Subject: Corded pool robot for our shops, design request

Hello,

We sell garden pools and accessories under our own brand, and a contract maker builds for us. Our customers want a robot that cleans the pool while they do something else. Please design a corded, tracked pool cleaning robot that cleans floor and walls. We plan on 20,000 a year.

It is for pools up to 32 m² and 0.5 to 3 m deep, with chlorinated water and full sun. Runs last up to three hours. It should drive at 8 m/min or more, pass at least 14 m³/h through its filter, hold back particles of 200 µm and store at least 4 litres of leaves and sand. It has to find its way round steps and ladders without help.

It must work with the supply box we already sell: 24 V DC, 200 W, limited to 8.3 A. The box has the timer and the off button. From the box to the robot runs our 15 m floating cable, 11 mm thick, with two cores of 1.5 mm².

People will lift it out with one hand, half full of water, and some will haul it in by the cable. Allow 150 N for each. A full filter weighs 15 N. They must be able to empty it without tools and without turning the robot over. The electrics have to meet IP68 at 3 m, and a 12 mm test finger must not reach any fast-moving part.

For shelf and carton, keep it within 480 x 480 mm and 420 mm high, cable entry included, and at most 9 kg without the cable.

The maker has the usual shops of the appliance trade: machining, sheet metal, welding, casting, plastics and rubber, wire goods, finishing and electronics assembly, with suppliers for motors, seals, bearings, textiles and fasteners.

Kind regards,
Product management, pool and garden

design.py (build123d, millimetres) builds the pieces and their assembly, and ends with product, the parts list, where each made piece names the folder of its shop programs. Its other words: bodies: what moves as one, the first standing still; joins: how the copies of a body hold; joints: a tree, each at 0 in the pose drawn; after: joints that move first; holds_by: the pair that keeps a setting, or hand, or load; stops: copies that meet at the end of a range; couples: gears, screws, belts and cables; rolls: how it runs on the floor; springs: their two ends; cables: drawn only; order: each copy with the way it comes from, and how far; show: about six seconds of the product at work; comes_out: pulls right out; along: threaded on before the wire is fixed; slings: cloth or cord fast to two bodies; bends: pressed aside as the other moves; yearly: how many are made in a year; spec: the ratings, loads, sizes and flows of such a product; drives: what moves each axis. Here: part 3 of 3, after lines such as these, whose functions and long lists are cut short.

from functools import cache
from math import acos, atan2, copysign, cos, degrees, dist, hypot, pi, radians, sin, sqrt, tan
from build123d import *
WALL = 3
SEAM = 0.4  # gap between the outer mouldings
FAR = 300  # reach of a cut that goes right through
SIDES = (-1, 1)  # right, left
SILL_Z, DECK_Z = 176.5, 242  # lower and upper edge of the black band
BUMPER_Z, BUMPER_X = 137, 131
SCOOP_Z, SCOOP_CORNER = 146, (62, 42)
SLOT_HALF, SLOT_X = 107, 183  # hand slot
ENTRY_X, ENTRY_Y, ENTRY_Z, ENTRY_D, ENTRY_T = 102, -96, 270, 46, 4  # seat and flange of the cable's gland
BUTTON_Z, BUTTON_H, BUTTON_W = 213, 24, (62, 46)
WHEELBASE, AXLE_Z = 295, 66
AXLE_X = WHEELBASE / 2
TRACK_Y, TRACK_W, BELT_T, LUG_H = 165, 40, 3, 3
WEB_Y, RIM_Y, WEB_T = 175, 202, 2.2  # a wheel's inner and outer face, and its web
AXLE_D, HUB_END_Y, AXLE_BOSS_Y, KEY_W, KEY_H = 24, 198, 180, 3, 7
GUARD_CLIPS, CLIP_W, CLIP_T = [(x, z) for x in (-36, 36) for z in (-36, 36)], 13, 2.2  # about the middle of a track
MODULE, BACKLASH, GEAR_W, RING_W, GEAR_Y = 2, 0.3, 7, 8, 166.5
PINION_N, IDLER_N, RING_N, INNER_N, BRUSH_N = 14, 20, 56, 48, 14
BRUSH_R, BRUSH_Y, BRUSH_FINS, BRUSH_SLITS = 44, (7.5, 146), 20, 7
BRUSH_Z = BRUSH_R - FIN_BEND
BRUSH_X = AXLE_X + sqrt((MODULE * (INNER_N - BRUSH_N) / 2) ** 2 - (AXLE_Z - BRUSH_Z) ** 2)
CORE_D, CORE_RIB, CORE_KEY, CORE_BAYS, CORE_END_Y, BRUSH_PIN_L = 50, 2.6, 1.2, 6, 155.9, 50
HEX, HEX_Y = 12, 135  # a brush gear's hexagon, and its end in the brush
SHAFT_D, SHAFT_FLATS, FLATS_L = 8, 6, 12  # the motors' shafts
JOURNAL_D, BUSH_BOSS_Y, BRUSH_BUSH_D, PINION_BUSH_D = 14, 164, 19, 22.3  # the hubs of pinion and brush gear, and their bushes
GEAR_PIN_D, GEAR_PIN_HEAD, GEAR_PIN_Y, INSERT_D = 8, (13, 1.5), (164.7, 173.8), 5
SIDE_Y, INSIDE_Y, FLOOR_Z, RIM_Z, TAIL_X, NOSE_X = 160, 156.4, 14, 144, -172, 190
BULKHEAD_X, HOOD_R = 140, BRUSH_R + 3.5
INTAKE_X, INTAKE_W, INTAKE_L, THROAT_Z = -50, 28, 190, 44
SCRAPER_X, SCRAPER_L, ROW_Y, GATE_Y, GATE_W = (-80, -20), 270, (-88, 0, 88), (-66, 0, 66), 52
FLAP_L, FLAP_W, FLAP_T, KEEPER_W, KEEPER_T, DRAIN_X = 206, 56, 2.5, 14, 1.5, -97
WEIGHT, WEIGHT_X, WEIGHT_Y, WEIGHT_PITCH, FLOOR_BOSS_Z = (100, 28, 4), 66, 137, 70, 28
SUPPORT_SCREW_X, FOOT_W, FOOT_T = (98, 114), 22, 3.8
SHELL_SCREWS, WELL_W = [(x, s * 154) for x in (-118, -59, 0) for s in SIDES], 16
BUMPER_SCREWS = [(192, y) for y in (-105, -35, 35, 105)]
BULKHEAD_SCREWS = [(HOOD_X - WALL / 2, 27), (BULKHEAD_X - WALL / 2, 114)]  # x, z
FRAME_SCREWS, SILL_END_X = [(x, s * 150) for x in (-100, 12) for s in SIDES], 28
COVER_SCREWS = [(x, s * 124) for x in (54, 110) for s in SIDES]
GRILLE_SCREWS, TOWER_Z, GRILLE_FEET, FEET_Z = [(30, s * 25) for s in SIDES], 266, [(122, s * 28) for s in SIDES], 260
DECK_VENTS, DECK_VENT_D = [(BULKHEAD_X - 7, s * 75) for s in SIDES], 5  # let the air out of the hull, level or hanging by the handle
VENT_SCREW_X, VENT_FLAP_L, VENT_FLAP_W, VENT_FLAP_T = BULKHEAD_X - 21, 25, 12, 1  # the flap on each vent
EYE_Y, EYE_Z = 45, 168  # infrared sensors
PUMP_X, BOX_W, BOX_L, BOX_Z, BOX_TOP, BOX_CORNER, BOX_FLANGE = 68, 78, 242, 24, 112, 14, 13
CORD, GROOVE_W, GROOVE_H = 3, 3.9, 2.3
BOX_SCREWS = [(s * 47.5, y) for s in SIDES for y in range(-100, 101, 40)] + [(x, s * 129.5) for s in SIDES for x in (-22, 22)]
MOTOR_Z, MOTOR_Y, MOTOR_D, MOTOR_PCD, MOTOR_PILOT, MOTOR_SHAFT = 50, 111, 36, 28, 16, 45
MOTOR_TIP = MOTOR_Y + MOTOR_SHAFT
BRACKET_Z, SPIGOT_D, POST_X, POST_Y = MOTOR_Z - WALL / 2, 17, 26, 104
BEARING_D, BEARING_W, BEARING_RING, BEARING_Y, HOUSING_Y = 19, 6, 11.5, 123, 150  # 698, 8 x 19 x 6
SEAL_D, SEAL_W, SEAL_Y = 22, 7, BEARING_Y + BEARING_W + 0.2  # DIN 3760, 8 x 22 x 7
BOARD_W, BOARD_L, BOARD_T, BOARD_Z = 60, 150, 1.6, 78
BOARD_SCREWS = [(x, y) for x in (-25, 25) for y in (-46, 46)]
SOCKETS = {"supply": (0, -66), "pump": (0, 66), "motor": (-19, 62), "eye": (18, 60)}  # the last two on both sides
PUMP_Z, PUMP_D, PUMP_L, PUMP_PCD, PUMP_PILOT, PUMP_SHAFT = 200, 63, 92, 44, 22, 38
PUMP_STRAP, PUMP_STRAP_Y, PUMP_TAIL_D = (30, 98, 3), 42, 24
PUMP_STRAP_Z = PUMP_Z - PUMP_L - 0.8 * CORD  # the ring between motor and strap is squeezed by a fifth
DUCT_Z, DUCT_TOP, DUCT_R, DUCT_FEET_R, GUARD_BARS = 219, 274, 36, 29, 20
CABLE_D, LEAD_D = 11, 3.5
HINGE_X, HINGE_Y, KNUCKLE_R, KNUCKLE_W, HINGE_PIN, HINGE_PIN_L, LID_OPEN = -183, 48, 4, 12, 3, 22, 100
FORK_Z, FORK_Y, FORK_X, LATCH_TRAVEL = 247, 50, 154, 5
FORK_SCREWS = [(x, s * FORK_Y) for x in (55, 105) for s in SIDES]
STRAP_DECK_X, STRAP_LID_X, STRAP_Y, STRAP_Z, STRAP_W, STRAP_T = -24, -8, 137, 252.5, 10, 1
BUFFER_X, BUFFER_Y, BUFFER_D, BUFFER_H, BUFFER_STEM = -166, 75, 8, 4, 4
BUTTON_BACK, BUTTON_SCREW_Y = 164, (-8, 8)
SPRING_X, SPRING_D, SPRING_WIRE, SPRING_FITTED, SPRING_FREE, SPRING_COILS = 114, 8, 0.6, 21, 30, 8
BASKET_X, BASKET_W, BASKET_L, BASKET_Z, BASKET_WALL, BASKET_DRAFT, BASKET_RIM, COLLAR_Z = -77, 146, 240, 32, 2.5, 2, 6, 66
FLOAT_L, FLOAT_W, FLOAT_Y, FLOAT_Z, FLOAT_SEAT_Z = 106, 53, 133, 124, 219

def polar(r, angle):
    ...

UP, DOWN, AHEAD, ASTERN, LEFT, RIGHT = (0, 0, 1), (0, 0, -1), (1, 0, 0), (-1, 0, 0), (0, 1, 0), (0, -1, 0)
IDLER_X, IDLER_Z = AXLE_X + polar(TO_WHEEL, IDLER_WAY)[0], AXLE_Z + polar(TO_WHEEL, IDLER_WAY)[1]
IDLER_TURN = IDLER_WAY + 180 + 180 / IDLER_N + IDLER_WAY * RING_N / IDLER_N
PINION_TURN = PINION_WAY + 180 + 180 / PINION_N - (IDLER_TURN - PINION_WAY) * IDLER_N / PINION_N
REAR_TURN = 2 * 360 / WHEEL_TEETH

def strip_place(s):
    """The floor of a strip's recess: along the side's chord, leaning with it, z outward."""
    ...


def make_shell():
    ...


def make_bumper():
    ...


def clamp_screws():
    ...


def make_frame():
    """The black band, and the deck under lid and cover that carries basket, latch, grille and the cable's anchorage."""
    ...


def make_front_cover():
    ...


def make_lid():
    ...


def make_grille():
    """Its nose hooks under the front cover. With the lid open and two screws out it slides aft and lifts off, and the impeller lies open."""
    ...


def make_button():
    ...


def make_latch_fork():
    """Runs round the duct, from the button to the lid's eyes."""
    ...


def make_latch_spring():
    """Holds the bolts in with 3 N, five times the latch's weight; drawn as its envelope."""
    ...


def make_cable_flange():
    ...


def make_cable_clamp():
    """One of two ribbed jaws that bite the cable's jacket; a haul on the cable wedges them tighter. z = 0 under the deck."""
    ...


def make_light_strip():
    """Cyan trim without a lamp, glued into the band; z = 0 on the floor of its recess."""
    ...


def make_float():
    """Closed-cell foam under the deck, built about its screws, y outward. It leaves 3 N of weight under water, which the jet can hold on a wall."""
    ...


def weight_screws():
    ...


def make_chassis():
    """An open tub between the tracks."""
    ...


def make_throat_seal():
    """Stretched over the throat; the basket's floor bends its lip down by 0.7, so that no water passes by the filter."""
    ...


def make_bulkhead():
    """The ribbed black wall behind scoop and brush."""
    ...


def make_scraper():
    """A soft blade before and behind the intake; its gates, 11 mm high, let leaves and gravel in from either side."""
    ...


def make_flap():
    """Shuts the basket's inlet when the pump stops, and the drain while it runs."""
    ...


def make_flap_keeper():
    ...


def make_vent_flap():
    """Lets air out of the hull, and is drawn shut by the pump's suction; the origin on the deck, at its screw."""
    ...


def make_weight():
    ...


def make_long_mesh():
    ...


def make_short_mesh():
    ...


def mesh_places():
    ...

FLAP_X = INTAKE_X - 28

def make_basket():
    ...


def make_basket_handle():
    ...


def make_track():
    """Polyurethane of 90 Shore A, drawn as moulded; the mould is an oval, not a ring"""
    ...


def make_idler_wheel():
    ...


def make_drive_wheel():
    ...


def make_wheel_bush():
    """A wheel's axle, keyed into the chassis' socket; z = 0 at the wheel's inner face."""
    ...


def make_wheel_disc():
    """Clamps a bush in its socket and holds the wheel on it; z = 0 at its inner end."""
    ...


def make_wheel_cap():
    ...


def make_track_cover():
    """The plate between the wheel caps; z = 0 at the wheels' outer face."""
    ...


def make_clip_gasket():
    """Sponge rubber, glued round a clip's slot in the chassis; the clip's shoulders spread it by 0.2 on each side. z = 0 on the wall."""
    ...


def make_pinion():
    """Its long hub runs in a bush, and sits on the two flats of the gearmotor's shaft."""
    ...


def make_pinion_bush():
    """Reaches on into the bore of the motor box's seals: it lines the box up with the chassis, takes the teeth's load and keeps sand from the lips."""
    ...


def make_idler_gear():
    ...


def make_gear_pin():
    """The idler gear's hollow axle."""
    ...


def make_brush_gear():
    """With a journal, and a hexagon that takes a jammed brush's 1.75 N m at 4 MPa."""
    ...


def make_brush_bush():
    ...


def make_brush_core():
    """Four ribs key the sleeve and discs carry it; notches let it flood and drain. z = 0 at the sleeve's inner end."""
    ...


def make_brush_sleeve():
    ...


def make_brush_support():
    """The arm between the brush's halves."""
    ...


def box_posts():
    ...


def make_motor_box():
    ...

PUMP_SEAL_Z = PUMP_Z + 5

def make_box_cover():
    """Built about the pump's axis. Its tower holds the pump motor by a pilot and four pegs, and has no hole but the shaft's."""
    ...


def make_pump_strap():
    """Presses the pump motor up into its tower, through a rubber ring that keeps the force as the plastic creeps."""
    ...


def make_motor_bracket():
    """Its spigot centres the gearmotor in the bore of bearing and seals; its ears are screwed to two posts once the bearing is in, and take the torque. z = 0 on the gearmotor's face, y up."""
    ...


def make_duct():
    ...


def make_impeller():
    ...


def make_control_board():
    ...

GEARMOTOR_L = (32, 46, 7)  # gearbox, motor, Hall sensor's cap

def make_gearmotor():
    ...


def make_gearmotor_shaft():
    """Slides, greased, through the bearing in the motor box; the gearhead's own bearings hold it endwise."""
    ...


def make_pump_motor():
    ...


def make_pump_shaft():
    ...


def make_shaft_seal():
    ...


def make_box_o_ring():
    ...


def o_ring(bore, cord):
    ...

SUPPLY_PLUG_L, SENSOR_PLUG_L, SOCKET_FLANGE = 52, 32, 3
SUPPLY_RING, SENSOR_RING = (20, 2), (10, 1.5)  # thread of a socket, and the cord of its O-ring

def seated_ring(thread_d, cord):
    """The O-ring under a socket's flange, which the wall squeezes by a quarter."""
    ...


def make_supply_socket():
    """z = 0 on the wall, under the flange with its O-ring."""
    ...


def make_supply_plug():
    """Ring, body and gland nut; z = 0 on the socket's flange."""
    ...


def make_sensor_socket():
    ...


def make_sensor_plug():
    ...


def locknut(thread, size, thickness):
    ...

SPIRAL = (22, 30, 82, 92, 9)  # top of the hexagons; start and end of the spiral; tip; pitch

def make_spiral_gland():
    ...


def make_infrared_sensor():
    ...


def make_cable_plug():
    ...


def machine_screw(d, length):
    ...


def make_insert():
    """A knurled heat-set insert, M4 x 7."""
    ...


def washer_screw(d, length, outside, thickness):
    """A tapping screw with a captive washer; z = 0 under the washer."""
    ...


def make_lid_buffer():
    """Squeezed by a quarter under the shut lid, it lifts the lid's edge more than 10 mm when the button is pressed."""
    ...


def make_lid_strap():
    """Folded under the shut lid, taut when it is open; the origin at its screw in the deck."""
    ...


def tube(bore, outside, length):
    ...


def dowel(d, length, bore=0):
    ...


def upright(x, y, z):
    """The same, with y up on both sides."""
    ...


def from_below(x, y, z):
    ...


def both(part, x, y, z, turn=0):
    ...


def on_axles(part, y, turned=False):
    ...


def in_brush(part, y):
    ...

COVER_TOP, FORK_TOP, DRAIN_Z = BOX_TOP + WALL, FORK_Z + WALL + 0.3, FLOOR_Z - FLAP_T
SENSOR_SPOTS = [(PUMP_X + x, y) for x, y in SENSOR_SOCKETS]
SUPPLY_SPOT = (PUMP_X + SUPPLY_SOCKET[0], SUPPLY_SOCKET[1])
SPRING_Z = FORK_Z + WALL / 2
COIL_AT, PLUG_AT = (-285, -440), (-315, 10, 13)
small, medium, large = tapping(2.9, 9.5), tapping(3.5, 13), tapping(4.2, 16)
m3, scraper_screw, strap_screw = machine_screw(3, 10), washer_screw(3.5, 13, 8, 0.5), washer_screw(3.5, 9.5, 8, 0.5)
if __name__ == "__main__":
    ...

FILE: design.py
    flap, keeper, scraper, weight, foam = make_flap(), make_flap_keeper(), make_scraper(), make_weight(), make_float()
    track, guard, strip, jaw = make_track(), make_track_cover(), make_light_strip(), make_cable_clamp()
    gearmotor, bracket, seal, sensor = make_gearmotor(), make_motor_bracket(), make_shaft_seal(), make_infrared_sensor()
    long_mesh, short_mesh = make_long_mesh(), make_short_mesh()
    pump = Pos(PUMP_X, 0, 0)
    motors = [upright(PUMP_X, s * MOTOR_Y, MOTOR_Z) for s in SIDES]
    eyes = [Pos(BULKHEAD_X, s * EYE_Y, EYE_Z) * Rot(0, 90, 0) for s in SIDES]
    strap_ends = [Pos(STRAP_DECK_X, s * STRAP_Y, DECK_Z + STRAP_T) for s in SIDES] + [from_below(STRAP_LID_X, s * STRAP_Y, STRAP_Z - STRAP_T) for s in SIDES]
    assembly = Compound(children=[
        Location() * make_chassis(),  # Chassis-1
        Location() * make_bulkhead(),  # Bulkhead-1
        *[copy for x, z in BULKHEAD_SCREWS for copy in both(large, x, SIDE_Y, z)],  # Bulkhead screw
        *[place * sensor for place in eyes],  # Infrared sensor
        *[place * Pos(0, 0, -WALL) * locknut(12, 17, 4) for place in eyes],  # Sensor nut
        *[Pos(x, 0, FLOOR_Z) * Rot(0, 0, 180 * (x > INTAKE_X)) * scraper for x in SCRAPER_X],  # Scraper
        *[from_below(x, y, FLOOR_Z - WALL) * scraper_screw for x in SCRAPER_X for y in ROW_Y],  # Scraper screw
        Location() * make_throat_seal(),  # Throat seal-1
        Pos(DRAIN_X, 0, DRAIN_Z) * Rot(0, 0, 180) * flap,  # Flap-1
        Pos(FLAP_X, 0, COLLAR_Z) * flap,  # Flap-2
        Pos(DRAIN_X, 0, DRAIN_Z - KEEPER_T) * keeper,  # Flap keeper-1
        Pos(FLAP_X, 0, COLLAR_Z + FLAP_T) * keeper,  # Flap keeper-2
        *[from_below(DRAIN_X, y, DRAIN_Z - KEEPER_T) * medium for y in ROW_Y],  # Drain screw
        *[Pos(FLAP_X, y, COLLAR_Z + FLAP_T + KEEPER_T) * medium for y in ROW_Y],  # Inlet screw
        *[Pos(WEIGHT_X, s * WEIGHT_Y, FLOOR_BOSS_Z) * weight for s in SIDES],  # Weight
        *[Pos(x, y, FLOOR_BOSS_Z + WEIGHT[2]) * medium for x, y in weight_screws()],  # Weight screw
        Location() * make_motor_box(),  # Motor box-1
        *[from_below(x, y, FLOOR_Z) * large for x, y in box_posts()],  # Mount screw
        *[place * gearmotor for place in motors],  # Gearmotor
        *both(make_gearmotor_shaft(), PUMP_X, MOTOR_Y, MOTOR_Z, PINION_TURN),  # Gearmotor shaft
        *[place * bracket for place in motors],  # Motor bracket
        *[place * Pos(*polar(MOTOR_PCD / 2, 45 + 90 * k), WALL) * machine_screw(3, 8) for place in motors for k in range(4)],  # Gearmotor screw
        *[Pos(x, y, BRACKET_Z + WALL - 0.04) * medium for x, y in box_posts()],  # Bracket screw
        *both(tube(SHAFT_D, BEARING_RING, BEARING_W), PUMP_X, BEARING_Y, MOTOR_Z),  # Bearing inner ring
        *both(tube(BEARING_RING + 0.2, BEARING_D, BEARING_W), PUMP_X, BEARING_Y, MOTOR_Z),  # Bearing outer ring
        *[copy for k in range(2) for copy in both(seal, PUMP_X, SEAL_Y + k * SEAL_W, MOTOR_Z)],  # Shaft seal
        *[pump * Pos(0, 0, PUMP_SEAL_Z + k * SEAL_W) * seal for k in range(2)],  # Shaft seal
        pump * Pos(0, 0, BOARD_Z) * make_control_board(),  # Control board-1
        *[pump * Pos(x, y, BOARD_Z + BOARD_T) * small for x, y in BOARD_SCREWS],  # Board screw
        pump * Pos(0, 0, BOX_TOP - GROOVE_H + CORD / 2) * make_box_o_ring(),  # Box O-ring-1
        pump * make_box_cover(),  # Box cover-1
        *[pump * Pos(x, y, COVER_TOP) * medium for x, y in BOX_SCREWS],  # Box screw
        Pos(*SUPPLY_SPOT, COVER_TOP) * make_supply_socket(),  # Supply socket-1
        Pos(*SUPPLY_SPOT, COVER_TOP) * seated_ring(*SUPPLY_RING),  # Supply O-ring-1
        Pos(*SUPPLY_SPOT, COVER_TOP + SOCKET_FLANGE) * make_supply_plug(),  # Supply plug-1
        *[Pos(x, y, COVER_TOP) * make_sensor_socket() for x, y in SENSOR_SPOTS],  # Sensor socket
        *[Pos(x, y, COVER_TOP) * seated_ring(*SENSOR_RING) for x, y in SENSOR_SPOTS],  # Sensor O-ring
        *[Pos(x, y, COVER_TOP + SOCKET_FLANGE) * make_sensor_plug() for x, y in SENSOR_SPOTS],  # Sensor plug
        *[Pos(x, y, BOX_TOP) * locknut(10, 12, 2.5) for x, y in SENSOR_SPOTS],  # Small locknut
        Pos(*SUPPLY_SPOT, BOX_TOP) * locknut(20, 26, 6),  # Large locknut-1
        Pos(ENTRY_X, ENTRY_Y, ENTRY_Z - WALL) * locknut(20, 26, 6),  # Large locknut-2
        pump * Pos(0, 0, PUMP_Z) * make_pump_motor(),  # Pump motor-1
        pump * Pos(0, 0, PUMP_Z) * make_pump_shaft(),  # Pump shaft-1
        pump * Pos(0, 0, (PUMP_Z - PUMP_L + PUMP_STRAP_Z) / 2) * o_ring(PUMP_TAIL_D, CORD),  # Pump ring-1
        pump * Pos(0, 0, PUMP_STRAP_Z - PUMP_STRAP[2]) * make_pump_strap(),  # Pump strap-1
        *[from_below(PUMP_X, s * PUMP_STRAP_Y, PUMP_STRAP_Z - PUMP_STRAP[2]) * medium for s in SIDES],  # Pump screw
        pump * make_duct(),  # Duct-1
        *[pump * Pos(*polar(DUCT_FEET_R, 90 * k), DUCT_Z + WALL + 0.5) * medium for k in range(4)],  # Duct screw
        pump * make_impeller(),  # Impeller-1
        pump * Pos(0, 0, PUMP_Z + PUMP_SHAFT + WALL) * m3,  # Impeller screw-1
        Location() * make_shell(),  # Shell-1
        *[from_below(x, y, RIM_Z - WALL) * large for x, y in SHELL_SCREWS],  # Shell screw
        Location() * make_bumper(),  # Bumper-1
        *[from_below(x, y, BUMPER_Z - SEAM - 2.5) * small for x, y in BUMPER_SCREWS],  # Bumper screw
        Location() * make_frame(),  # Frame-1
        *[from_below(x, y, SILL_Z - SEAM / 2 - WALL) * large for x, y in FRAME_SCREWS],  # Frame screw
        *[strip_place(s) * strip for s in SIDES],  # Light strip
        *[Pos(VENT_SCREW_X, y, DECK_Z) * make_vent_flap() for _, y in DECK_VENTS],  # Vent flap
        *[Pos(VENT_SCREW_X, y, DECK_Z + VENT_FLAP_T) * strap_screw for _, y in DECK_VENTS],  # Vent screw
        Location() * make_grille(),  # Grille-1
        *[Pos(x, y, TOWER_Z + 2.5) * medium for x, y in GRILLE_SCREWS],  # Grille screw
        Location() * make_latch_fork(),  # Latch fork-1
        Pos(SPRING_X, 0, SPRING_Z) * Rot(0, 90, 0) * make_latch_spring(),  # Latch spring-1
        *[Pos(x, y, FORK_TOP) * washer_screw(2.9, 9.5, 9, 0.8) for x, y in FORK_SCREWS],  # Fork screw
        Location() * make_button(),  # Button-1
        *[Pos(FORK_X - WALL, y, BUTTON_Z) * Rot(0, -90, 0) * small for y in BUTTON_SCREW_Y],  # Button screw
        Location() * make_front_cover(),  # Front cover-1
        Pos(ENTRY_X, ENTRY_Y, ENTRY_Z) * make_cable_flange(),  # Cable flange-1
        Pos(ENTRY_X, ENTRY_Y, ENTRY_Z + ENTRY_T) * make_spiral_gland(),  # Spiral gland-1
        *[Pos(ENTRY_X, ENTRY_Y, DECK_Z - WALL) * Rot(0, 0, turn) * jaw for turn in (180, 0)],  # Cable clamp
        *[from_below(x, y, DECK_Z - 2 * WALL + 0.05) * medium for x, y in clamp_screws()],  # Clamp screw
        *[Pos((COVER_SCREWS[0][0] + COVER_SCREWS[2][0]) / 2, y, 0) * Rot(0, 0, 180 * (y < 0)) * foam for _, y in COVER_SCREWS[:2]],  # Float
        *[from_below(x, y, FLOAT_SEAT_Z) * washer_screw(4.2, 38, 12, 1) for x, y in COVER_SCREWS],  # Cover screw
        Location() * make_lid(),  # Lid-1
        *[Pos(BUFFER_X, s * BUFFER_Y, DECK_Z) * make_lid_buffer() for s in SIDES],  # Lid buffer
        *[Pos(STRAP_DECK_X, s * STRAP_Y, DECK_Z) * make_lid_strap() for s in SIDES],  # Lid strap
        *[place * strap_screw for place in strap_ends],  # Strap screw
        *both(dowel(HINGE_PIN, HINGE_PIN_L, HINGE_PIN - 0.8), HINGE_X, HINGE_Y + KNUCKLE_W - HINGE_PIN_L, DECK_Z),  # Hinge pin
        Location() * make_basket(),  # Basket-1
        *[place * long_mesh for place in mesh_places()[:2]],  # Long mesh
        *[place * short_mesh for place in mesh_places()[2:]],  # Short mesh
        Pos(BASKET_X, 0, DECK_Z + WALL) * make_basket_handle(),  # Basket handle-1
        Location() * make_brush_support(),  # Brush support-1
        Pos(BRUSH_X, BRUSH_PIN_L / 2, BRUSH_Z) * Rot(90, 0, 0) * dowel(SHAFT_D, BRUSH_PIN_L),  # Brush pin-1
        *[from_below(x, 0, FLOOR_Z - FOOT_T) * medium for x in SUPPORT_SCREW_X],  # Support screw
        *in_brush(make_brush_core(), BRUSH_Y[0]),  # Brush core
        *in_brush(make_brush_sleeve(), BRUSH_Y[0]),  # Brush sleeve
        *both(make_brush_bush(), BRUSH_X, BUSH_BOSS_Y, BRUSH_Z),  # Brush bush
        *in_brush(make_brush_gear(), GEAR_Y),  # Brush gear
        *in_brush(large, HEX_Y + WALL),  # Brush screw
        *both(make_pinion_bush(), PUMP_X, BUSH_BOSS_Y, MOTOR_Z),  # Pinion bush
        *both(make_pinion(), PUMP_X, GEAR_Y, MOTOR_Z, PINION_TURN),  # Pinion
        *both(m3, PUMP_X, MOTOR_TIP + WALL, MOTOR_Z),  # Pinion screw
        *both(make_idler_gear(), IDLER_X, GEAR_Y, IDLER_Z, IDLER_TURN),  # Idler gear
        *both(make_gear_pin(), IDLER_X, GEAR_PIN_Y[1], IDLER_Z),  # Gear pin
        *both(make_insert(), IDLER_X, GEAR_PIN_Y[0], IDLER_Z),  # Idler insert
        *both(machine_screw(4, 16), IDLER_X, GEAR_PIN_Y[1] + GEAR_PIN_HEAD[1], IDLER_Z),  # Idler screw
        *on_axles(make_wheel_bush(), WEB_Y),  # Wheel bush
        *both(make_drive_wheel(), AXLE_X, WEB_Y, AXLE_Z),  # Drive wheel
        *both(make_idler_wheel(), -AXLE_X, WEB_Y, AXLE_Z, REAR_TURN),  # Idler wheel
        *on_axles(make_wheel_disc(), AXLE_BOSS_Y),  # Wheel disc
        *on_axles(large, AXLE_BOSS_Y + WALL),  # Wheel screw
        *on_axles(make_wheel_cap(), RIM_Y, True),  # Wheel cap
        *[upright(0, s * TRACK_Y, AXLE_Z) * track for s in SIDES],  # Track
        *[upright(0, s * RIM_Y, AXLE_Z) * guard for s in SIDES],  # Track cover
        *[copy for x, z in GUARD_CLIPS for copy in both(make_clip_gasket(), x, SIDE_Y, AXLE_Z + z)],  # Clip gasket
        Pos(PLUG_AT) * Rot(-90, 0, 0) * make_cable_plug(),  # Cable plug-1
    ])


# ---------------------------------------------------------------- product

def copies(name, count, first=1):
    return [f"{name}-{k}" for k in range(first, first + count)]


def made(name, material, finish, **more):
    return {name: {"folder": name.lower().replace(" ", "_"), "material": material, "finish": finish, **more}}


def stainless(bought, *names):
    return {name: {"bought": bought, "material": "stainless steel 316", "finish": "stainless steel"} for name in names}


def thread(male, d, pitch, z0, z1, x=0, y=0):
    return {"male": male, "d": d, "pitch": pitch, "from": [x, y, z0], "to": [x, y, z1]}


def sems(name, d, length, outside, thickness):
    """A stainless tapping screw for plastics with its captive washer."""
    return {name: {"bought": f"tapping screw {d} x {length} with captive washer {outside} x {thickness}", "material": "stainless steel 316", "finish": "stainless steel",
                   "grams": round(d * d * length / 130 + outside**2 * thickness / 200, 1), "threads": [thread(True, d, -round(0.45 * d, 2), 0, thickness - length)]}}


def put(names, way=None, travel=25, **more):
    return {"put": [names] if isinstance(names, str) else names, **({"from": way, "travel": travel} if way else {}), **more}


def from_sides(*names, travel=40, pairs=1):
    """Steps that put these pieces on from the right and from the left."""
    return [put([f"{name}-{k + 2 * pair}" for pair in range(pairs)], way, travel) for name in names for k, way in ((1, RIGHT), (2, LEFT))]


def wire(d, finish, *points):
    """A cable on the chassis through these points; where a point has no direction, it runs from the one before to the one after."""
    spots = [p[0] if isinstance(p[0], tuple) else p for p in points]
    ways = [p[1] if isinstance(p[0], tuple) else tuple((Vector(spots[min(k + 1, len(spots) - 1)]) - Vector(spots[max(k - 1, 0)])).normalized()) for k, p in enumerate(points)]
    return {"d": d, "finish": finish, "through": [["chassis", [round(v, 1) for v in spot], [round(v, 2) for v in way]] for spot, way in zip(spots, ways)]}


def coil():
    radii = [240, 258, 244, 222, 208, 238, 255, 232, 202, 178]
    layers = [3, 2.6, 2, 2, 1, 1, 0, 0, 0, 0]
    points = []
    for k in range(8 * (len(radii) - 1) - 1):
        turn, part = divmod(k, 8)
        r, layer = (row[turn] + (row[turn + 1] - row[turn]) * part / 8 for row in (radii, layers))
        angle, drift = 120 + 45 * k, polar(0.38 * (r - radii[-1]), 147)
        r *= {6: 0.96, 7: 0.86}.get(part, 1) ** (r > 215) + {(6, 2): 0.06, (6, 3): 0.17, (6, 4): 0.22, (6, 5): 0.14}.get((turn, part), 0)
        x, y = polar(r + 3 * sin(1.9 * k), angle)
        points.append(((COIL_AT[0] + drift[0] + x, COIL_AT[1] + drift[1] + y, CABLE_D * (0.55 + layer)), (*polar(1, angle + 90), 0)))
    return points


GREY, WHITE, BLACK, NATURAL = "#565b62 plastic", "white plastic", "black plastic", "#e8e6dc plastic"
GEARMOTOR = "DC motor 36 mm with planetary gearhead, 24 V, 25:1, 110 rpm, 0.9 N m, 0.9 A, Hall sensor, stainless shaft 8 x 45 with two flats"
PUMP_MOTOR = "permanent-magnet DC motor 63 mm, 24 V, 3000 rpm, 0.25 N m, 80 W, with a 90 C thermal cut-out, ball bearings, stainless shaft"
BOARD_TOP = BOARD_Z + BOARD_T


def socket(name, s=1, height=8):
    x, y = SOCKETS[name]
    return (PUMP_X + x, s * y, BOARD_TOP + height)


def side_cables(s):
    (x, y), tail = SENSOR_SPOTS[s > 0], MOTOR_Y - sum(GEARMOTOR_L) - 3
    return [wire(LEAD_D, "black rubber", ((BULKHEAD_X - 20, s * EYE_Y, EYE_Z), ASTERN), ((x + 14, s * 46, 182), UP), ((x + 8, s * 56, 198), (-0.5, s, 0)), ((x, y + s * 10, 180), DOWN), ((x, y, COVER_TOP + SOCKET_FLANGE + SENSOR_PLUG_L), DOWN)),
            wire(2, "grey rubber", ((x, y, COVER_TOP - 12), DOWN), ((x + 4, s * 72, 94), (0, s, 0)), ((x + 5, s * 98, 76), DOWN), ((x + 2, s * 89, 62), (0, -s, 0)),  # a loop that lets the cover be lifted
                 ((x - 2, s * 80, 80), UP), ((x - 5, s * 69, 98), (0, -s, 0)), (socket("eye", s), DOWN)),
            *(wire(1.8, colour, ((PUMP_X + d, s * tail, MOTOR_Z), (0, -s, 0)), ((PUMP_X - 12, s * 11, MOTOR_Z + 4 - d), (-1, 0, 0.3)), ((PUMP_X - 26, s * 26, 62 - d), (0, s, 0.2)), (PUMP_X - 17 + d, s * 46, 71),
                   ((PUMP_X - 20 + d, s * 72, 71), (0, s, 0)), ((PUMP_X - 20 + d, s * 85, 84), UP), ((PUMP_X - 20 + d, s * 74, 99), (0, -s, 0)), (tuple(Vector(socket("motor", s)) + (d, 0, 0)), DOWN))
              for d, colour in ((2.5, "red rubber"), (0, "black rubber"), (-2.5, "grey rubber")))]


def power_leads(way, colour):
    """One core each from the supply's socket and from the pump motor, long enough to plug in with the box's cover held 150 mm up."""
    x, d = PUMP_X + 2 * way, 1.6 * way
    return [wire(2.8, colour, ((SUPPLY_SPOT[0] + d, SUPPLY_SPOT[1], COVER_TOP - 10), DOWN), ((PUMP_X + 10 + d, 78, 94), RIGHT), ((PUMP_X + 10 + d, -82, 94), RIGHT), ((PUMP_X + 6 + d, -100, 90), (-0.4, 0, 1)),
                 ((x, -80, 105), LEFT), ((x, SOCKETS["supply"][1], BOARD_TOP + 10), DOWN)),
            wire(2.4, colour, ((PUMP_X - 24 - d, 0, PUMP_Z - PUMP_L), DOWN), ((PUMP_X - 26 - d, -14, 96), RIGHT), ((PUMP_X - 17, -40 - d, 96), AHEAD), ((PUMP_X - 8 + d, -14, 96), LEFT), ((PUMP_X - 8 + d, 44, 96), LEFT),
                 ((x - 2, 57, 100), (0.3, 1, 0)), ((x, SOCKETS["pump"][1], BOARD_TOP + 10), DOWN))]


def side_bodies(k, side):
    return {f"{side} drive wheel": [f"Drive wheel-{k}", f"Wheel cap-{k}"], f"{side} idler wheel": [f"Idler wheel-{k}", f"Wheel cap-{k + 2}"], f"{side} idler gear": [f"Idler gear-{k}"],
            f"{side} pinion": [f"{name}-{k}" for name in ("Gearmotor shaft", "Bearing inner ring", "Pinion", "Pinion screw")],
            f"{side} brush": [f"{name}-{k}" for name in ("Brush core", "Brush sleeve", "Brush gear", "Brush screw")]}


def side_joints(s, side):
    spots = {"track": ("drive wheel", AXLE_X, AXLE_BOSS_Y, AXLE_Z), "idler wheel": ("idler wheel", -AXLE_X, AXLE_BOSS_Y, AXLE_Z), "idler gear": ("idler gear", IDLER_X, GEAR_Y, IDLER_Z),
             "pinion": ("pinion", PUMP_X, MOTOR_Y, MOTOR_Z), "brush": ("brush", BRUSH_X, SIDE_Y, BRUSH_Z)}
    return [{"name": f"{side} {name}", "type": "hinge", "on": "chassis", "moves": f"{side} {body}", "at": [x, s * y, z], "axis": LEFT} for name, (body, x, y, z) in spots.items()]


def side_couples(k, side):
    return [{"follows": f"{side} idler gear", "drive": f"{side} track", "ratio": -RING_N / IDLER_N, "between": [f"Idler gear-{k}", f"Drive wheel-{k}"]},
            {"follows": f"{side} pinion", "drive": f"{side} idler gear", "ratio": -IDLER_N / PINION_N, "between": [f"Pinion-{k}", f"Idler gear-{k}"]},
            {"follows": f"{side} brush", "drive": f"{side} track", "ratio": INNER_N / BRUSH_N, "between": [f"Brush gear-{k}", f"Drive wheel-{k}"]},
            {"follows": f"{side} idler wheel", "drive": f"{side} track", "between": [f"Idler wheel-{k}", f"Drive wheel-{k}"], "belt": f"Track-{k}"}]


def side_groups(k, out):
    return [{"group": f"gearmotor {k}", "steps": [put([f"Gearmotor-{k}", f"Gearmotor shaft-{k}"]), put(f"Motor bracket-{k}", out, 65), put(copies("Gearmotor screw", 4, 4 * k - 3), out)]},
            {"group": f"brush half {k}", "steps": [put(f"Brush core-{k}"), put(f"Brush sleeve-{k}", out, 160)]}]


NAMED_SIDES = ((1, -1, "right"), (2, 1, "left"))
MESHES = copies("Long mesh", 2) + copies("Short mesh", 2)
LATCH = ["Latch fork-1", "Button-1", *copies("Button screw", 2)]

LID, STRAPS = ["Lid-1", *copies("Strap screw", 2, 3)], copies("Lid strap", 2)

product = {
    "name": "Tracked pool cleaning robot",
    "yearly": 20000,
    "pieces": {
        **made("Chassis", "ABS", BLACK), **made("Bulkhead", "ABS", BLACK), **made("Shell", "ASA", GREY), **made("Bumper", "ASA", GREY), **made("Frame", "ASA", BLACK),
        **made("Front cover", "ASA", WHITE), **made("Lid", "ASA", WHITE), **made("Button", "ASA", WHITE), **made("Grille", "ASA", BLACK), **made("Cable flange", "ASA", BLACK),
        **made("Latch fork", "acetal (POM)", NATURAL), **made("Latch spring", "stainless steel 316", "stainless steel"), **made("Cable clamp", "PBT-GF30", BLACK), **made("Throat seal", "rubber EPDM", "black rubber"),
        **made("Light strip", "ASA", "#5fe6f0 plastic"), **made("Control board", "FR4", "green"), **made("Float", "foam", "light grey foam"),  # expanded polypropylene of 60 g/l
        **made("Scraper", "TPE", "black rubber"), **made("Flap", "silicone", "dark grey rubber"), **made("Flap keeper", "stainless steel 316", "stainless steel"), **made("Weight", "stainless steel 316", "stainless steel"),
        **made("Basket", "PP", "light grey plastic"), **made("Basket handle", "PP", "light grey plastic"), **made("Long mesh", "fabric", "white fabric"), **made("Short mesh", "fabric", "white fabric"),
        **made("Track", "TPU", "black rubber"), **made("Track cover", "ASA", GREY), **made("Wheel cap", "ASA", GREY),
        **made("Vent flap", "silicone", "dark grey rubber"), **made("Clip gasket", "rubber EPDM", "black rubber"),  # closed-cell sponge with an adhesive face
        **made("Drive wheel", "acetal (POM)", BLACK), **made("Idler wheel", "acetal (POM)", BLACK), **made("Wheel bush", "HDPE", NATURAL), **made("Wheel disc", "PBT-GF30", NATURAL),
        # The gears are all acetal: water lubricates them, and nylon would swell beyond their backlash
        **made("Pinion", "acetal (POM)", NATURAL), **made("Idler gear", "acetal (POM)", NATURAL), **made("Brush gear", "acetal (POM)", NATURAL),
        **made("Gear pin", "stainless steel 316", "stainless steel"), **made("Pinion bush", "HDPE", NATURAL), **made("Brush bush", "HDPE", NATURAL),
        **made("Brush core", "acetal (POM)", BLACK), **made("Brush sleeve", "rubber EPDM", "black rubber"), **made("Brush support", "acetal (POM)", BLACK),
        **made("Motor box", "PC-ABS", BLACK), **made("Box cover", "PC-ABS", BLACK), **made("Motor bracket", "PBT-GF30", BLACK), **made("Pump strap", "galvanised steel DX51D", "zinc steel"),
        **made("Duct", "ABS", BLACK), **made("Impeller", "PA6-GF30", "#e6d9a8 plastic"),
        "Gearmotor": {"bought": GEARMOTOR, "material": "steel", "finish": "steel", "grams": 380, "threads": [thread(False, 3, 0.5, 0, -6, *polar(MOTOR_PCD / 2, 45 + 90 * k)) for k in range(4)]},
        "Gearmotor shaft": {"bought": GEARMOTOR, "material": "stainless steel 316", "finish": "stainless steel", "grams": 20, "threads": [thread(False, 3, 0.5, MOTOR_SHAFT, MOTOR_SHAFT - 9)]},
        "Pump motor": {"bought": PUMP_MOTOR, "material": "steel", "finish": "blackened steel", "grams": 1050, "threads": [thread(False, 4, 0.7, 0, -8, *polar(PUMP_PCD / 2, 45 + 90 * k)) for k in range(4)]},
        "Pump shaft": {"bought": PUMP_MOTOR, "material": "stainless steel 316", "finish": "stainless steel", "grams": 20, "threads": [thread(False, 3, 0.5, PUMP_SHAFT, PUMP_SHAFT - 9)]},
        "Shaft seal": {"bought": "rotary shaft seal 8 x 22 x 7 for water, type A, FKM, stainless garter spring, packed with silicone grease", "material": "rubber FKM", "finish": "black rubber", "grams": 5.1},
        **stainless("BEARING 698", "Bearing inner ring", "Bearing outer ring"),
        "Box O-ring": {"bought": "O-ring 192 x 3, EPDM 70, stretched round its groove", "material": "rubber EPDM", "finish": "black rubber", "grams": 5.5},
        "Pump ring": {"bought": "ORING 24x3", "material": "silicone", "finish": "dark red rubber"},
        "Supply O-ring": {"bought": "ORING 20x2", "material": "rubber EPDM", "finish": "black rubber"}, "Sensor O-ring": {"bought": "ORING 10x1.5", "material": "rubber EPDM", "finish": "black rubber"},
        "Supply socket": {"bought": "keyed two-pole panel socket M20 x 1.5 with leads, potted, IP68, 15 A", "material": "pa6", "finish": BLACK, "grams": 14, "threads": [thread(True, 20, 1.5, 0, -10), thread(True, 18, 1, SOCKET_FLANGE, SOCKET_FLANGE + 10)]},
        "Supply plug": {"bought": "keyed two-pole plug with screwed ring and screw terminals, for cable of 9 to 12 mm, IP68, 15 A", "material": "pa6", "finish": BLACK, "grams": 22, "threads": [thread(False, 18, 1, 0, 11)]},
        "Sensor socket": {"bought": "M8 panel socket, 3 poles, with leads, potted, IP68", "material": "stainless steel 316", "finish": "stainless steel", "grams": 6, "threads": [thread(True, 10, 0.75, 0, -12), thread(False, 8, 1, SOCKET_FLANGE, SOCKET_FLANGE - 7)]},
        "Sensor plug": {"bought": "M8 plug, 3 poles, IP68, moulded on the sensor's lead", "material": "TPU", "finish": BLACK, "grams": 5, "threads": [thread(True, 8, 1, 0, -6)]},
        "Spiral gland": {"bought": "spiral bend-relief cable gland M20 x 1.5, long thread, cable 10 to 14 mm, nylon", "material": "pa6", "finish": BLACK, "grams": 24, "threads": [thread(True, 20, 1.5, 0, -14)]},
        "Large locknut": {"bought": "gland locknut M20 x 1.5, nylon", "material": "pa6", "finish": "light grey", "grams": 2, "threads": [thread(False, 20, 1.5, 0, -6)]},
        "Small locknut": {"bought": "panel nut M10 x 0.75, 12 across flats", "material": "stainless steel 316", "finish": "stainless steel", "grams": 1, "threads": [thread(False, 10, 0.75, 0, -2.5)]},
        "Infrared sensor": {"bought": "infrared obstacle sensor M12 x 1, potted, IP68, 3.3 V", "material": "PC", "finish": "#1a0808 plastic", "grams": 8, "threads": [thread(True, 12, 1, 0, -20)]},
        "Sensor nut": {"bought": "sensor nut M12 x 1, nylon", "material": "pa6", "finish": BLACK, "grams": 0.7, "threads": [thread(False, 12, 1, 0, -4)]},
        "Lid buffer": {"bought": "push-in rubber buffer 8 x 4, for a 4 mm hole in 3 mm, EPDM", "material": "rubber EPDM", "finish": "black rubber", "grams": 0.3},
        "Lid strap": {"bought": "polyester webbing 10 x 1, hot cut and pierced", "material": "fabric", "finish": "black fabric", "grams": 2},
        "Cable plug": {"bought": "two-pole cable plug with screwed ring, IP67, 15 A", "material": "pa6", "finish": BLACK, "grams": 30},
        **stainless("TAPPING 2.9x9.5", "Board screw", "Bumper screw", "Button screw"),
        **sems("Fork screw", 2.9, 9.5, 9, 0.8), **sems("Strap screw", 3.5, 9.5, 8, 0.5), **sems("Vent screw", 3.5, 9.5, 8, 0.5), **sems("Scraper screw", 3.5, 13, 8, 0.5), **sems("Cover screw", 4.2, 38, 12, 1),
        **stainless("TAPPING 3.5x13", "Drain screw", "Inlet screw", "Weight screw", "Bracket screw", "Box screw", "Pump screw", "Duct screw", "Support screw", "Grille screw", "Clamp screw"),
        **stainless("TAPPING 4.2x16", "Bulkhead screw", "Mount screw", "Shell screw", "Frame screw", "Wheel screw", "Brush screw"),
        # The machine screws have a locking patch (DIN 267-28)
        **stainless("ISO7045 M3x8", "Gearmotor screw"), **stainless("ISO7045 M3x10", "Pinion screw", "Impeller screw"), **stainless("ISO7045 M4x16", "Idler screw"),
        **stainless("INSERT M4x7", "Idler insert"), **stainless("ISO2338 8x50", "Brush pin"),
        "Hinge pin": {"bought": "coiled spring pin ISO 8751, 3 x 22, light duty, for plastics", "material": "stainless steel 316", "finish": "stainless steel", "grams": 0.5},
    },
    "bodies": {
        "chassis": ["Chassis-1"],
        **side_bodies(1, "right"), **side_bodies(2, "left"),
        "impeller": ["Pump shaft-1", "Impeller-1", "Impeller screw-1"],
        "latch": LATCH,
        "lid": LID,
        "basket": ["Basket-1", "Basket handle-1", *MESHES, "Flap-2", "Flap keeper-2", *copies("Inlet screw", 3)],
    },
    "joins": [
        *([f"Shaft seal-{k}", "Motor box-1" if k < 5 else "Box cover-1", "press"] for k in range(1, 7)),
        *([f"Wheel cap-{k}", wheel, "snap"] for k, wheel in enumerate(copies("Drive wheel", 2) + copies("Idler wheel", 2), 1)),
        *([mesh, "Basket-1", "weld"] for mesh in MESHES),
        *([gasket, "Chassis-1", "glue"] for gasket in copies("Clip gasket", 8)),
        ["Basket handle-1", "Basket-1", "weld"], ["Brush pin-1", "Brush support-1", "press"], ["Throat seal-1", "Chassis-1", "press"],
        *(join for k in (1, 2) for join in (
            [f"Track cover-{k}", "Chassis-1", "snap"], [f"Hinge pin-{k}", "Frame-1", "press"], [f"Light strip-{k}", "Frame-1", "glue"],
            [f"Bearing outer ring-{k}", "Motor box-1", "press"],
            [f"Lid buffer-{k}", "Frame-1", "snap"], [f"Idler insert-{k}", "Chassis-1", "press"])),  # the inserts are melted in
    ],
    "joints": [
        *(joint for _, s, side in NAMED_SIDES for joint in side_joints(s, side)),
        {"name": "impeller", "type": "hinge", "on": "chassis", "moves": "impeller", "at": [PUMP_X, 0, PUMP_Z], "axis": UP},
        {"name": "latch", "type": "slide", "on": "chassis", "moves": "latch", "at": [FORK_X, 0, SPRING_Z], "axis": ASTERN, "range": [0, LATCH_TRAVEL]},
        {"name": "lid", "type": "hinge", "on": "chassis", "moves": "lid", "at": [HINGE_X, 0, DECK_Z], "axis": RIGHT, "range": [0, LID_OPEN], "after": {"latch": LATCH_TRAVEL}, "holds_by": "hand"},
        {"name": "basket", "type": "slide", "on": "chassis", "moves": "basket", "at": [BASKET_X, 0, DECK_Z], "axis": UP, "range": [0, DECK_Z - BASKET_Z + 20], "comes_out": True, "holds_by": "hand", "after": {"latch": LATCH_TRAVEL, "lid": LID_OPEN}},
    ],
    "stops": [{"joint": "latch", "at": 0, "between": ["Latch fork-1", "Frame-1"]}, {"joint": "latch", "at": LATCH_TRAVEL, "between": ["Latch fork-1", "Frame-1"]},
              {"joint": "lid", "at": 0, "between": ["Lid-1", "Frame-1"]}, {"joint": "basket", "at": 0, "between": ["Basket-1", "Frame-1"]}],
    "slings": [[strap, "chassis", "lid"] for strap in STRAPS],
    "bends": [["Throat seal-1", "Basket-1"]],
    "couples": [couple for k, _, side in NAMED_SIDES for couple in side_couples(k, side)],
    "springs": [{"copy": "Latch spring-1", "from": ["chassis", [SPRING_X, 0, SPRING_Z]], "to": ["latch", [SPRING_X + SPRING_FITTED, 0, SPRING_Z]]}],
    "rolls": {"along": AHEAD, "wheels": [[f"{side} {joint}", f"{wheel}-{k}"] for k, _, side in NAMED_SIDES for joint, wheel in (("track", "Drive wheel"), ("idler wheel", "Idler wheel"))]},
    "drives": [*({"joint": f"{side} track", "by": [f"Gearmotor-{k}", f"Gearmotor shaft-{k}"], "rated": 3.1, "peak": 6, "speed": 165} for k, _, side in NAMED_SIDES),
               {"joint": "impeller", "by": ["Pump motor-1", "Pump shaft-1"], "rated": 0.25, "peak": 0.4, "speed": 18000}],
    # Rails: 24 V, limited to 8.3 A, from the poolside box (left out; its timer and button cut the supply), by the floating cable (2 x 1.5 mm2, 2.2 V lost at 6.3 A) and the supply socket to J1.
    # Behind fuse F1, 4 A, which 8.3 A blows in seconds: the bridges, and 3.3 V, 0.5 A from U1.
    # Pump motor, 4.4 A: Q1 with shunt, J2, two leads of 1 mm2. That branch bears the full 8.3 A, and the motor's own cut-out opens at 90 C if it jams.
    # Gearmotors, 0.9 A, 1.8 A peak: bridges U3 and U4, J3 and J4, each with two cores and the grey lead of its Hall sensor.
    # Infrared sensors: U2's inputs, J5 and J6, through the M8 sockets. No lead passes the wall of the box, so it is shut and leak-tested on the bench.
    "cables": [
        wire(CABLE_D, "#a9aaa8 rubber", ((*SUPPLY_SPOT, COVER_TOP + SOCKET_FLANGE + SUPPLY_PLUG_L - 20), UP), ((*SUPPLY_SPOT, COVER_TOP + SOCKET_FLANGE + SUPPLY_PLUG_L), UP),
             ((46, 72, 208), (-0.8, -0.6, 0)), ((18, 42, 172), (-0.2, -0.5, -1)), ((15, -5, 136), RIGHT), ((42, -68, 138), (0.8, -0.6, 0.1)),  # slack behind the tower: no haul reaches the plug, and the top lifts off
             ((92, -93, 168), (0.5, -0.15, 1)), ((ENTRY_X, ENTRY_Y, DECK_Z - 20), UP), ((ENTRY_X, ENTRY_Y, ENTRY_Z + ENTRY_T + SPIRAL[3]), UP),
             ((95, -55, 392), (-0.3, 1, 0.05)), (67, 25, 373), (53, 95, 340), (48, 140, 301), (44, 172, 262), (34, 210, 190), (10, 245, 90), ((-70, 275, 8), (-1, 0.1, -0.1)), (-200, 235, 6), (-260, 80, 6), (-300, -90, 8), (-370, -160, 30),
             *coil(), ((-235, -266, 6), (-1, 0.2, 0)), ((-305, -320, 6), RIGHT), (-255, -425, 6), (-182, -458, 6), (-90, -425, 6), (-85, -320, 6), (-190, -232, 6), (-285, -160, 6), (-318, -70, 6), (PLUG_AT, LEFT)),
        *power_leads(-1, "red rubber"), *power_leads(1, "black rubber"), *side_cables(-1), *side_cables(1),
    ],
    "order": [
        put("Chassis-1"), put(copies("Scraper", 2), DOWN), put(copies("Scraper screw", 6), DOWN), put("Flap-1", DOWN), put("Flap keeper-1", DOWN), put(copies("Drain screw", 3), DOWN),
        put("Throat seal-1", UP, 140), put(copies("Weight", 2), UP, 130), put(copies("Weight screw", 4), UP), *from_sides("Idler insert"), *from_sides("Clip gasket", pairs=4),
        *side_groups(1, RIGHT), *side_groups(2, LEFT),
        {"group": "wall", "steps": [put("Bulkhead-1"), put(copies("Infrared sensor", 2), AHEAD), put(copies("Sensor nut", 2), ASTERN)]},
        put("@wall", UP, 140), *from_sides("Bulkhead screw", pairs=2),
        {"group": "pump", "steps": [
            put("Box cover-1"), put(["Pump motor-1", "Pump shaft-1"], DOWN, 135), put("Pump ring-1", DOWN), put("Pump strap-1", DOWN), put(copies("Pump screw", 2), DOWN), put("Shaft seal-5", UP, 40), put("Shaft seal-6", UP, 40),
            put(["Supply O-ring-1", *copies("Sensor O-ring", 2)], UP), put(["Supply socket-1", *copies("Sensor socket", 2)], UP), put(["Large locknut-1", *copies("Small locknut", 2)], DOWN)]},
        {"group": "motor box", "steps": [
            # The bearings are pressed by their outer rings into the empty box, with an anvil inside its end wall
            put("Motor box-1"), *(put([f"Bearing inner ring-{k}", f"Bearing outer ring-{k}"], way, 40) for k, way in ((1, RIGHT), (2, LEFT))),
            put("@gearmotor 1", path=[[0, 40, 0], [0, 0, 90]]), put("@gearmotor 2", path=[[0, -40, 0], [0, 0, 90]]), put(copies("Bracket screw", 4), UP),
            *from_sides("Shaft seal"), put("Shaft seal-3", RIGHT, 40), put("Shaft seal-4", LEFT, 40), put("Control board-1", UP, 50), put(copies("Board screw", 4), UP),
            put("Box O-ring-1", UP), put("@pump", UP), put(copies("Box screw", len(BOX_SCREWS)), UP), put("Duct-1", UP), put(copies("Duct screw", 4), UP), put("Impeller-1", UP, 60), put("Impeller screw-1", UP)]},
        put("@motor box", UP, 230), *from_sides("Pinion bush"), put(copies("Mount screw", 4), DOWN), put(copies("Sensor plug", 2), UP), put("Supply plug-1", UP),
        {"group": "fork", "steps": [put("Latch fork-1"), put("Latch spring-1", ASTERN, 8)]},
        {"group": "cover", "steps": [put("Front cover-1"), put("Cable flange-1", UP), put("Spiral gland-1", UP), put("Large locknut-2", DOWN)]},
        {"group": "band", "steps": [put("Frame-1"), *from_sides("Light strip"), put(copies("Lid buffer", 2), UP), put(copies("Vent flap", 2), UP), put(copies("Vent screw", 2), UP)]},
        {"group": "top", "steps": [
            put("Shell-1"), put("Bumper-1", DOWN, 40), put(copies("Bumper screw", 4), DOWN), put("@band", path=[[-115, 0, 0], [0, 0, 100]]), put(copies("Frame screw", 4), DOWN),
            put("@fork", UP, 70), put(copies("Fork screw", 4), UP), put("@cover", UP, 100), put(copies("Cable clamp", 2), DOWN, 120), put(copies("Clamp screw", 2), DOWN),
            put(copies("Float", 2), DOWN, 180), put(copies("Cover screw", 4), DOWN, 140), put("Button-1", AHEAD, 45), put(copies("Button screw", 2), ASTERN)]},
        put("@top", UP, 230), put(copies("Shell screw", 6), DOWN, 150), put("Grille-1", path=[[-19, 0, 0], [0, 0, 40]]), put(copies("Grille screw", 2), UP, 40),
        {"group": "brush", "steps": [put("Brush support-1"), put("Brush pin-1", LEFT, 40), put("@brush half 1", RIGHT, 30), put("@brush half 2", LEFT, 30)]},
        put("@brush", DOWN, 90), put(copies("Support screw", 2), DOWN),
        *from_sides("Brush bush", "Brush gear", "Brush screw", "Pinion", "Pinion screw", "Idler gear", "Gear pin", "Idler screw", travel=60),
        *from_sides("Wheel bush", pairs=2), *from_sides("Drive wheel", "Idler wheel"), *from_sides("Wheel disc", "Wheel screw", pairs=2),
        *from_sides("Track", "Track cover", travel=60), *from_sides("Wheel cap", pairs=2),
        {"group": "basket", "steps": [
            put("Basket-1"), *(put(mesh, path=[way, [0, 0, 200]]) for mesh, way in zip(MESHES, ([-2, 0, 0], [2, 0, 0], [0, -2, 0], [0, 2, 0]))),
            put("Flap-2", UP, 190), put("Flap keeper-2", UP, 190), put(copies("Inlet screw", 3), UP), put("Basket handle-1", UP)]},
        {"group": "lid", "steps": [put("Lid-1"), put(STRAPS, DOWN), put(copies("Strap screw", 2, 3), DOWN)]},
        put("@basket", UP, 250), put("@lid", UP, 60, aside={name: [-LATCH_TRAVEL, 0, 0] for name in LATCH}), *from_sides("Hinge pin"),
        put(copies("Strap screw", 2), UP, aside={copy: [0, 0, FAR] for copy in LID + STRAPS}),
        put("Cable plug-1", UP),
    ],
    "show": [{"move": {"impeller": 1440}, "seconds": 0.6, "steady": True},
             {"move": {"roll": 400, "impeller": 6480}, "seconds": 2.2, "steady": True},
             {"move": {"roll": 0, "impeller": 11520}, "seconds": 2.2, "steady": True},
             {"move": {"latch": LATCH_TRAVEL}, "seconds": 0.3}, {"move": {"lid": LID_OPEN}, "seconds": 0.9}, {"move": {"basket": 200}, "seconds": 1}],
    # Loads: the robot, half full of water, lifted out by its handle or hauled by its cable; a full basket
    "spec": {"grams": 8100, "volts": 24, "watts": 200, "ip": 68,
             "loads": [{"on": "Shell-1", "newtons": 150, "way": AHEAD, "at": [SLOT_X + 1, 0, SCOOP_Z - WALL]}, {"on": "Cable clamp-1", "newtons": 150, "way": UP},
                       {"on": "Basket-1", "newtons": 15, "way": DOWN, "at": [BASKET_X - 30, 0, BASKET_Z + BASKET_WALL]}]},
}
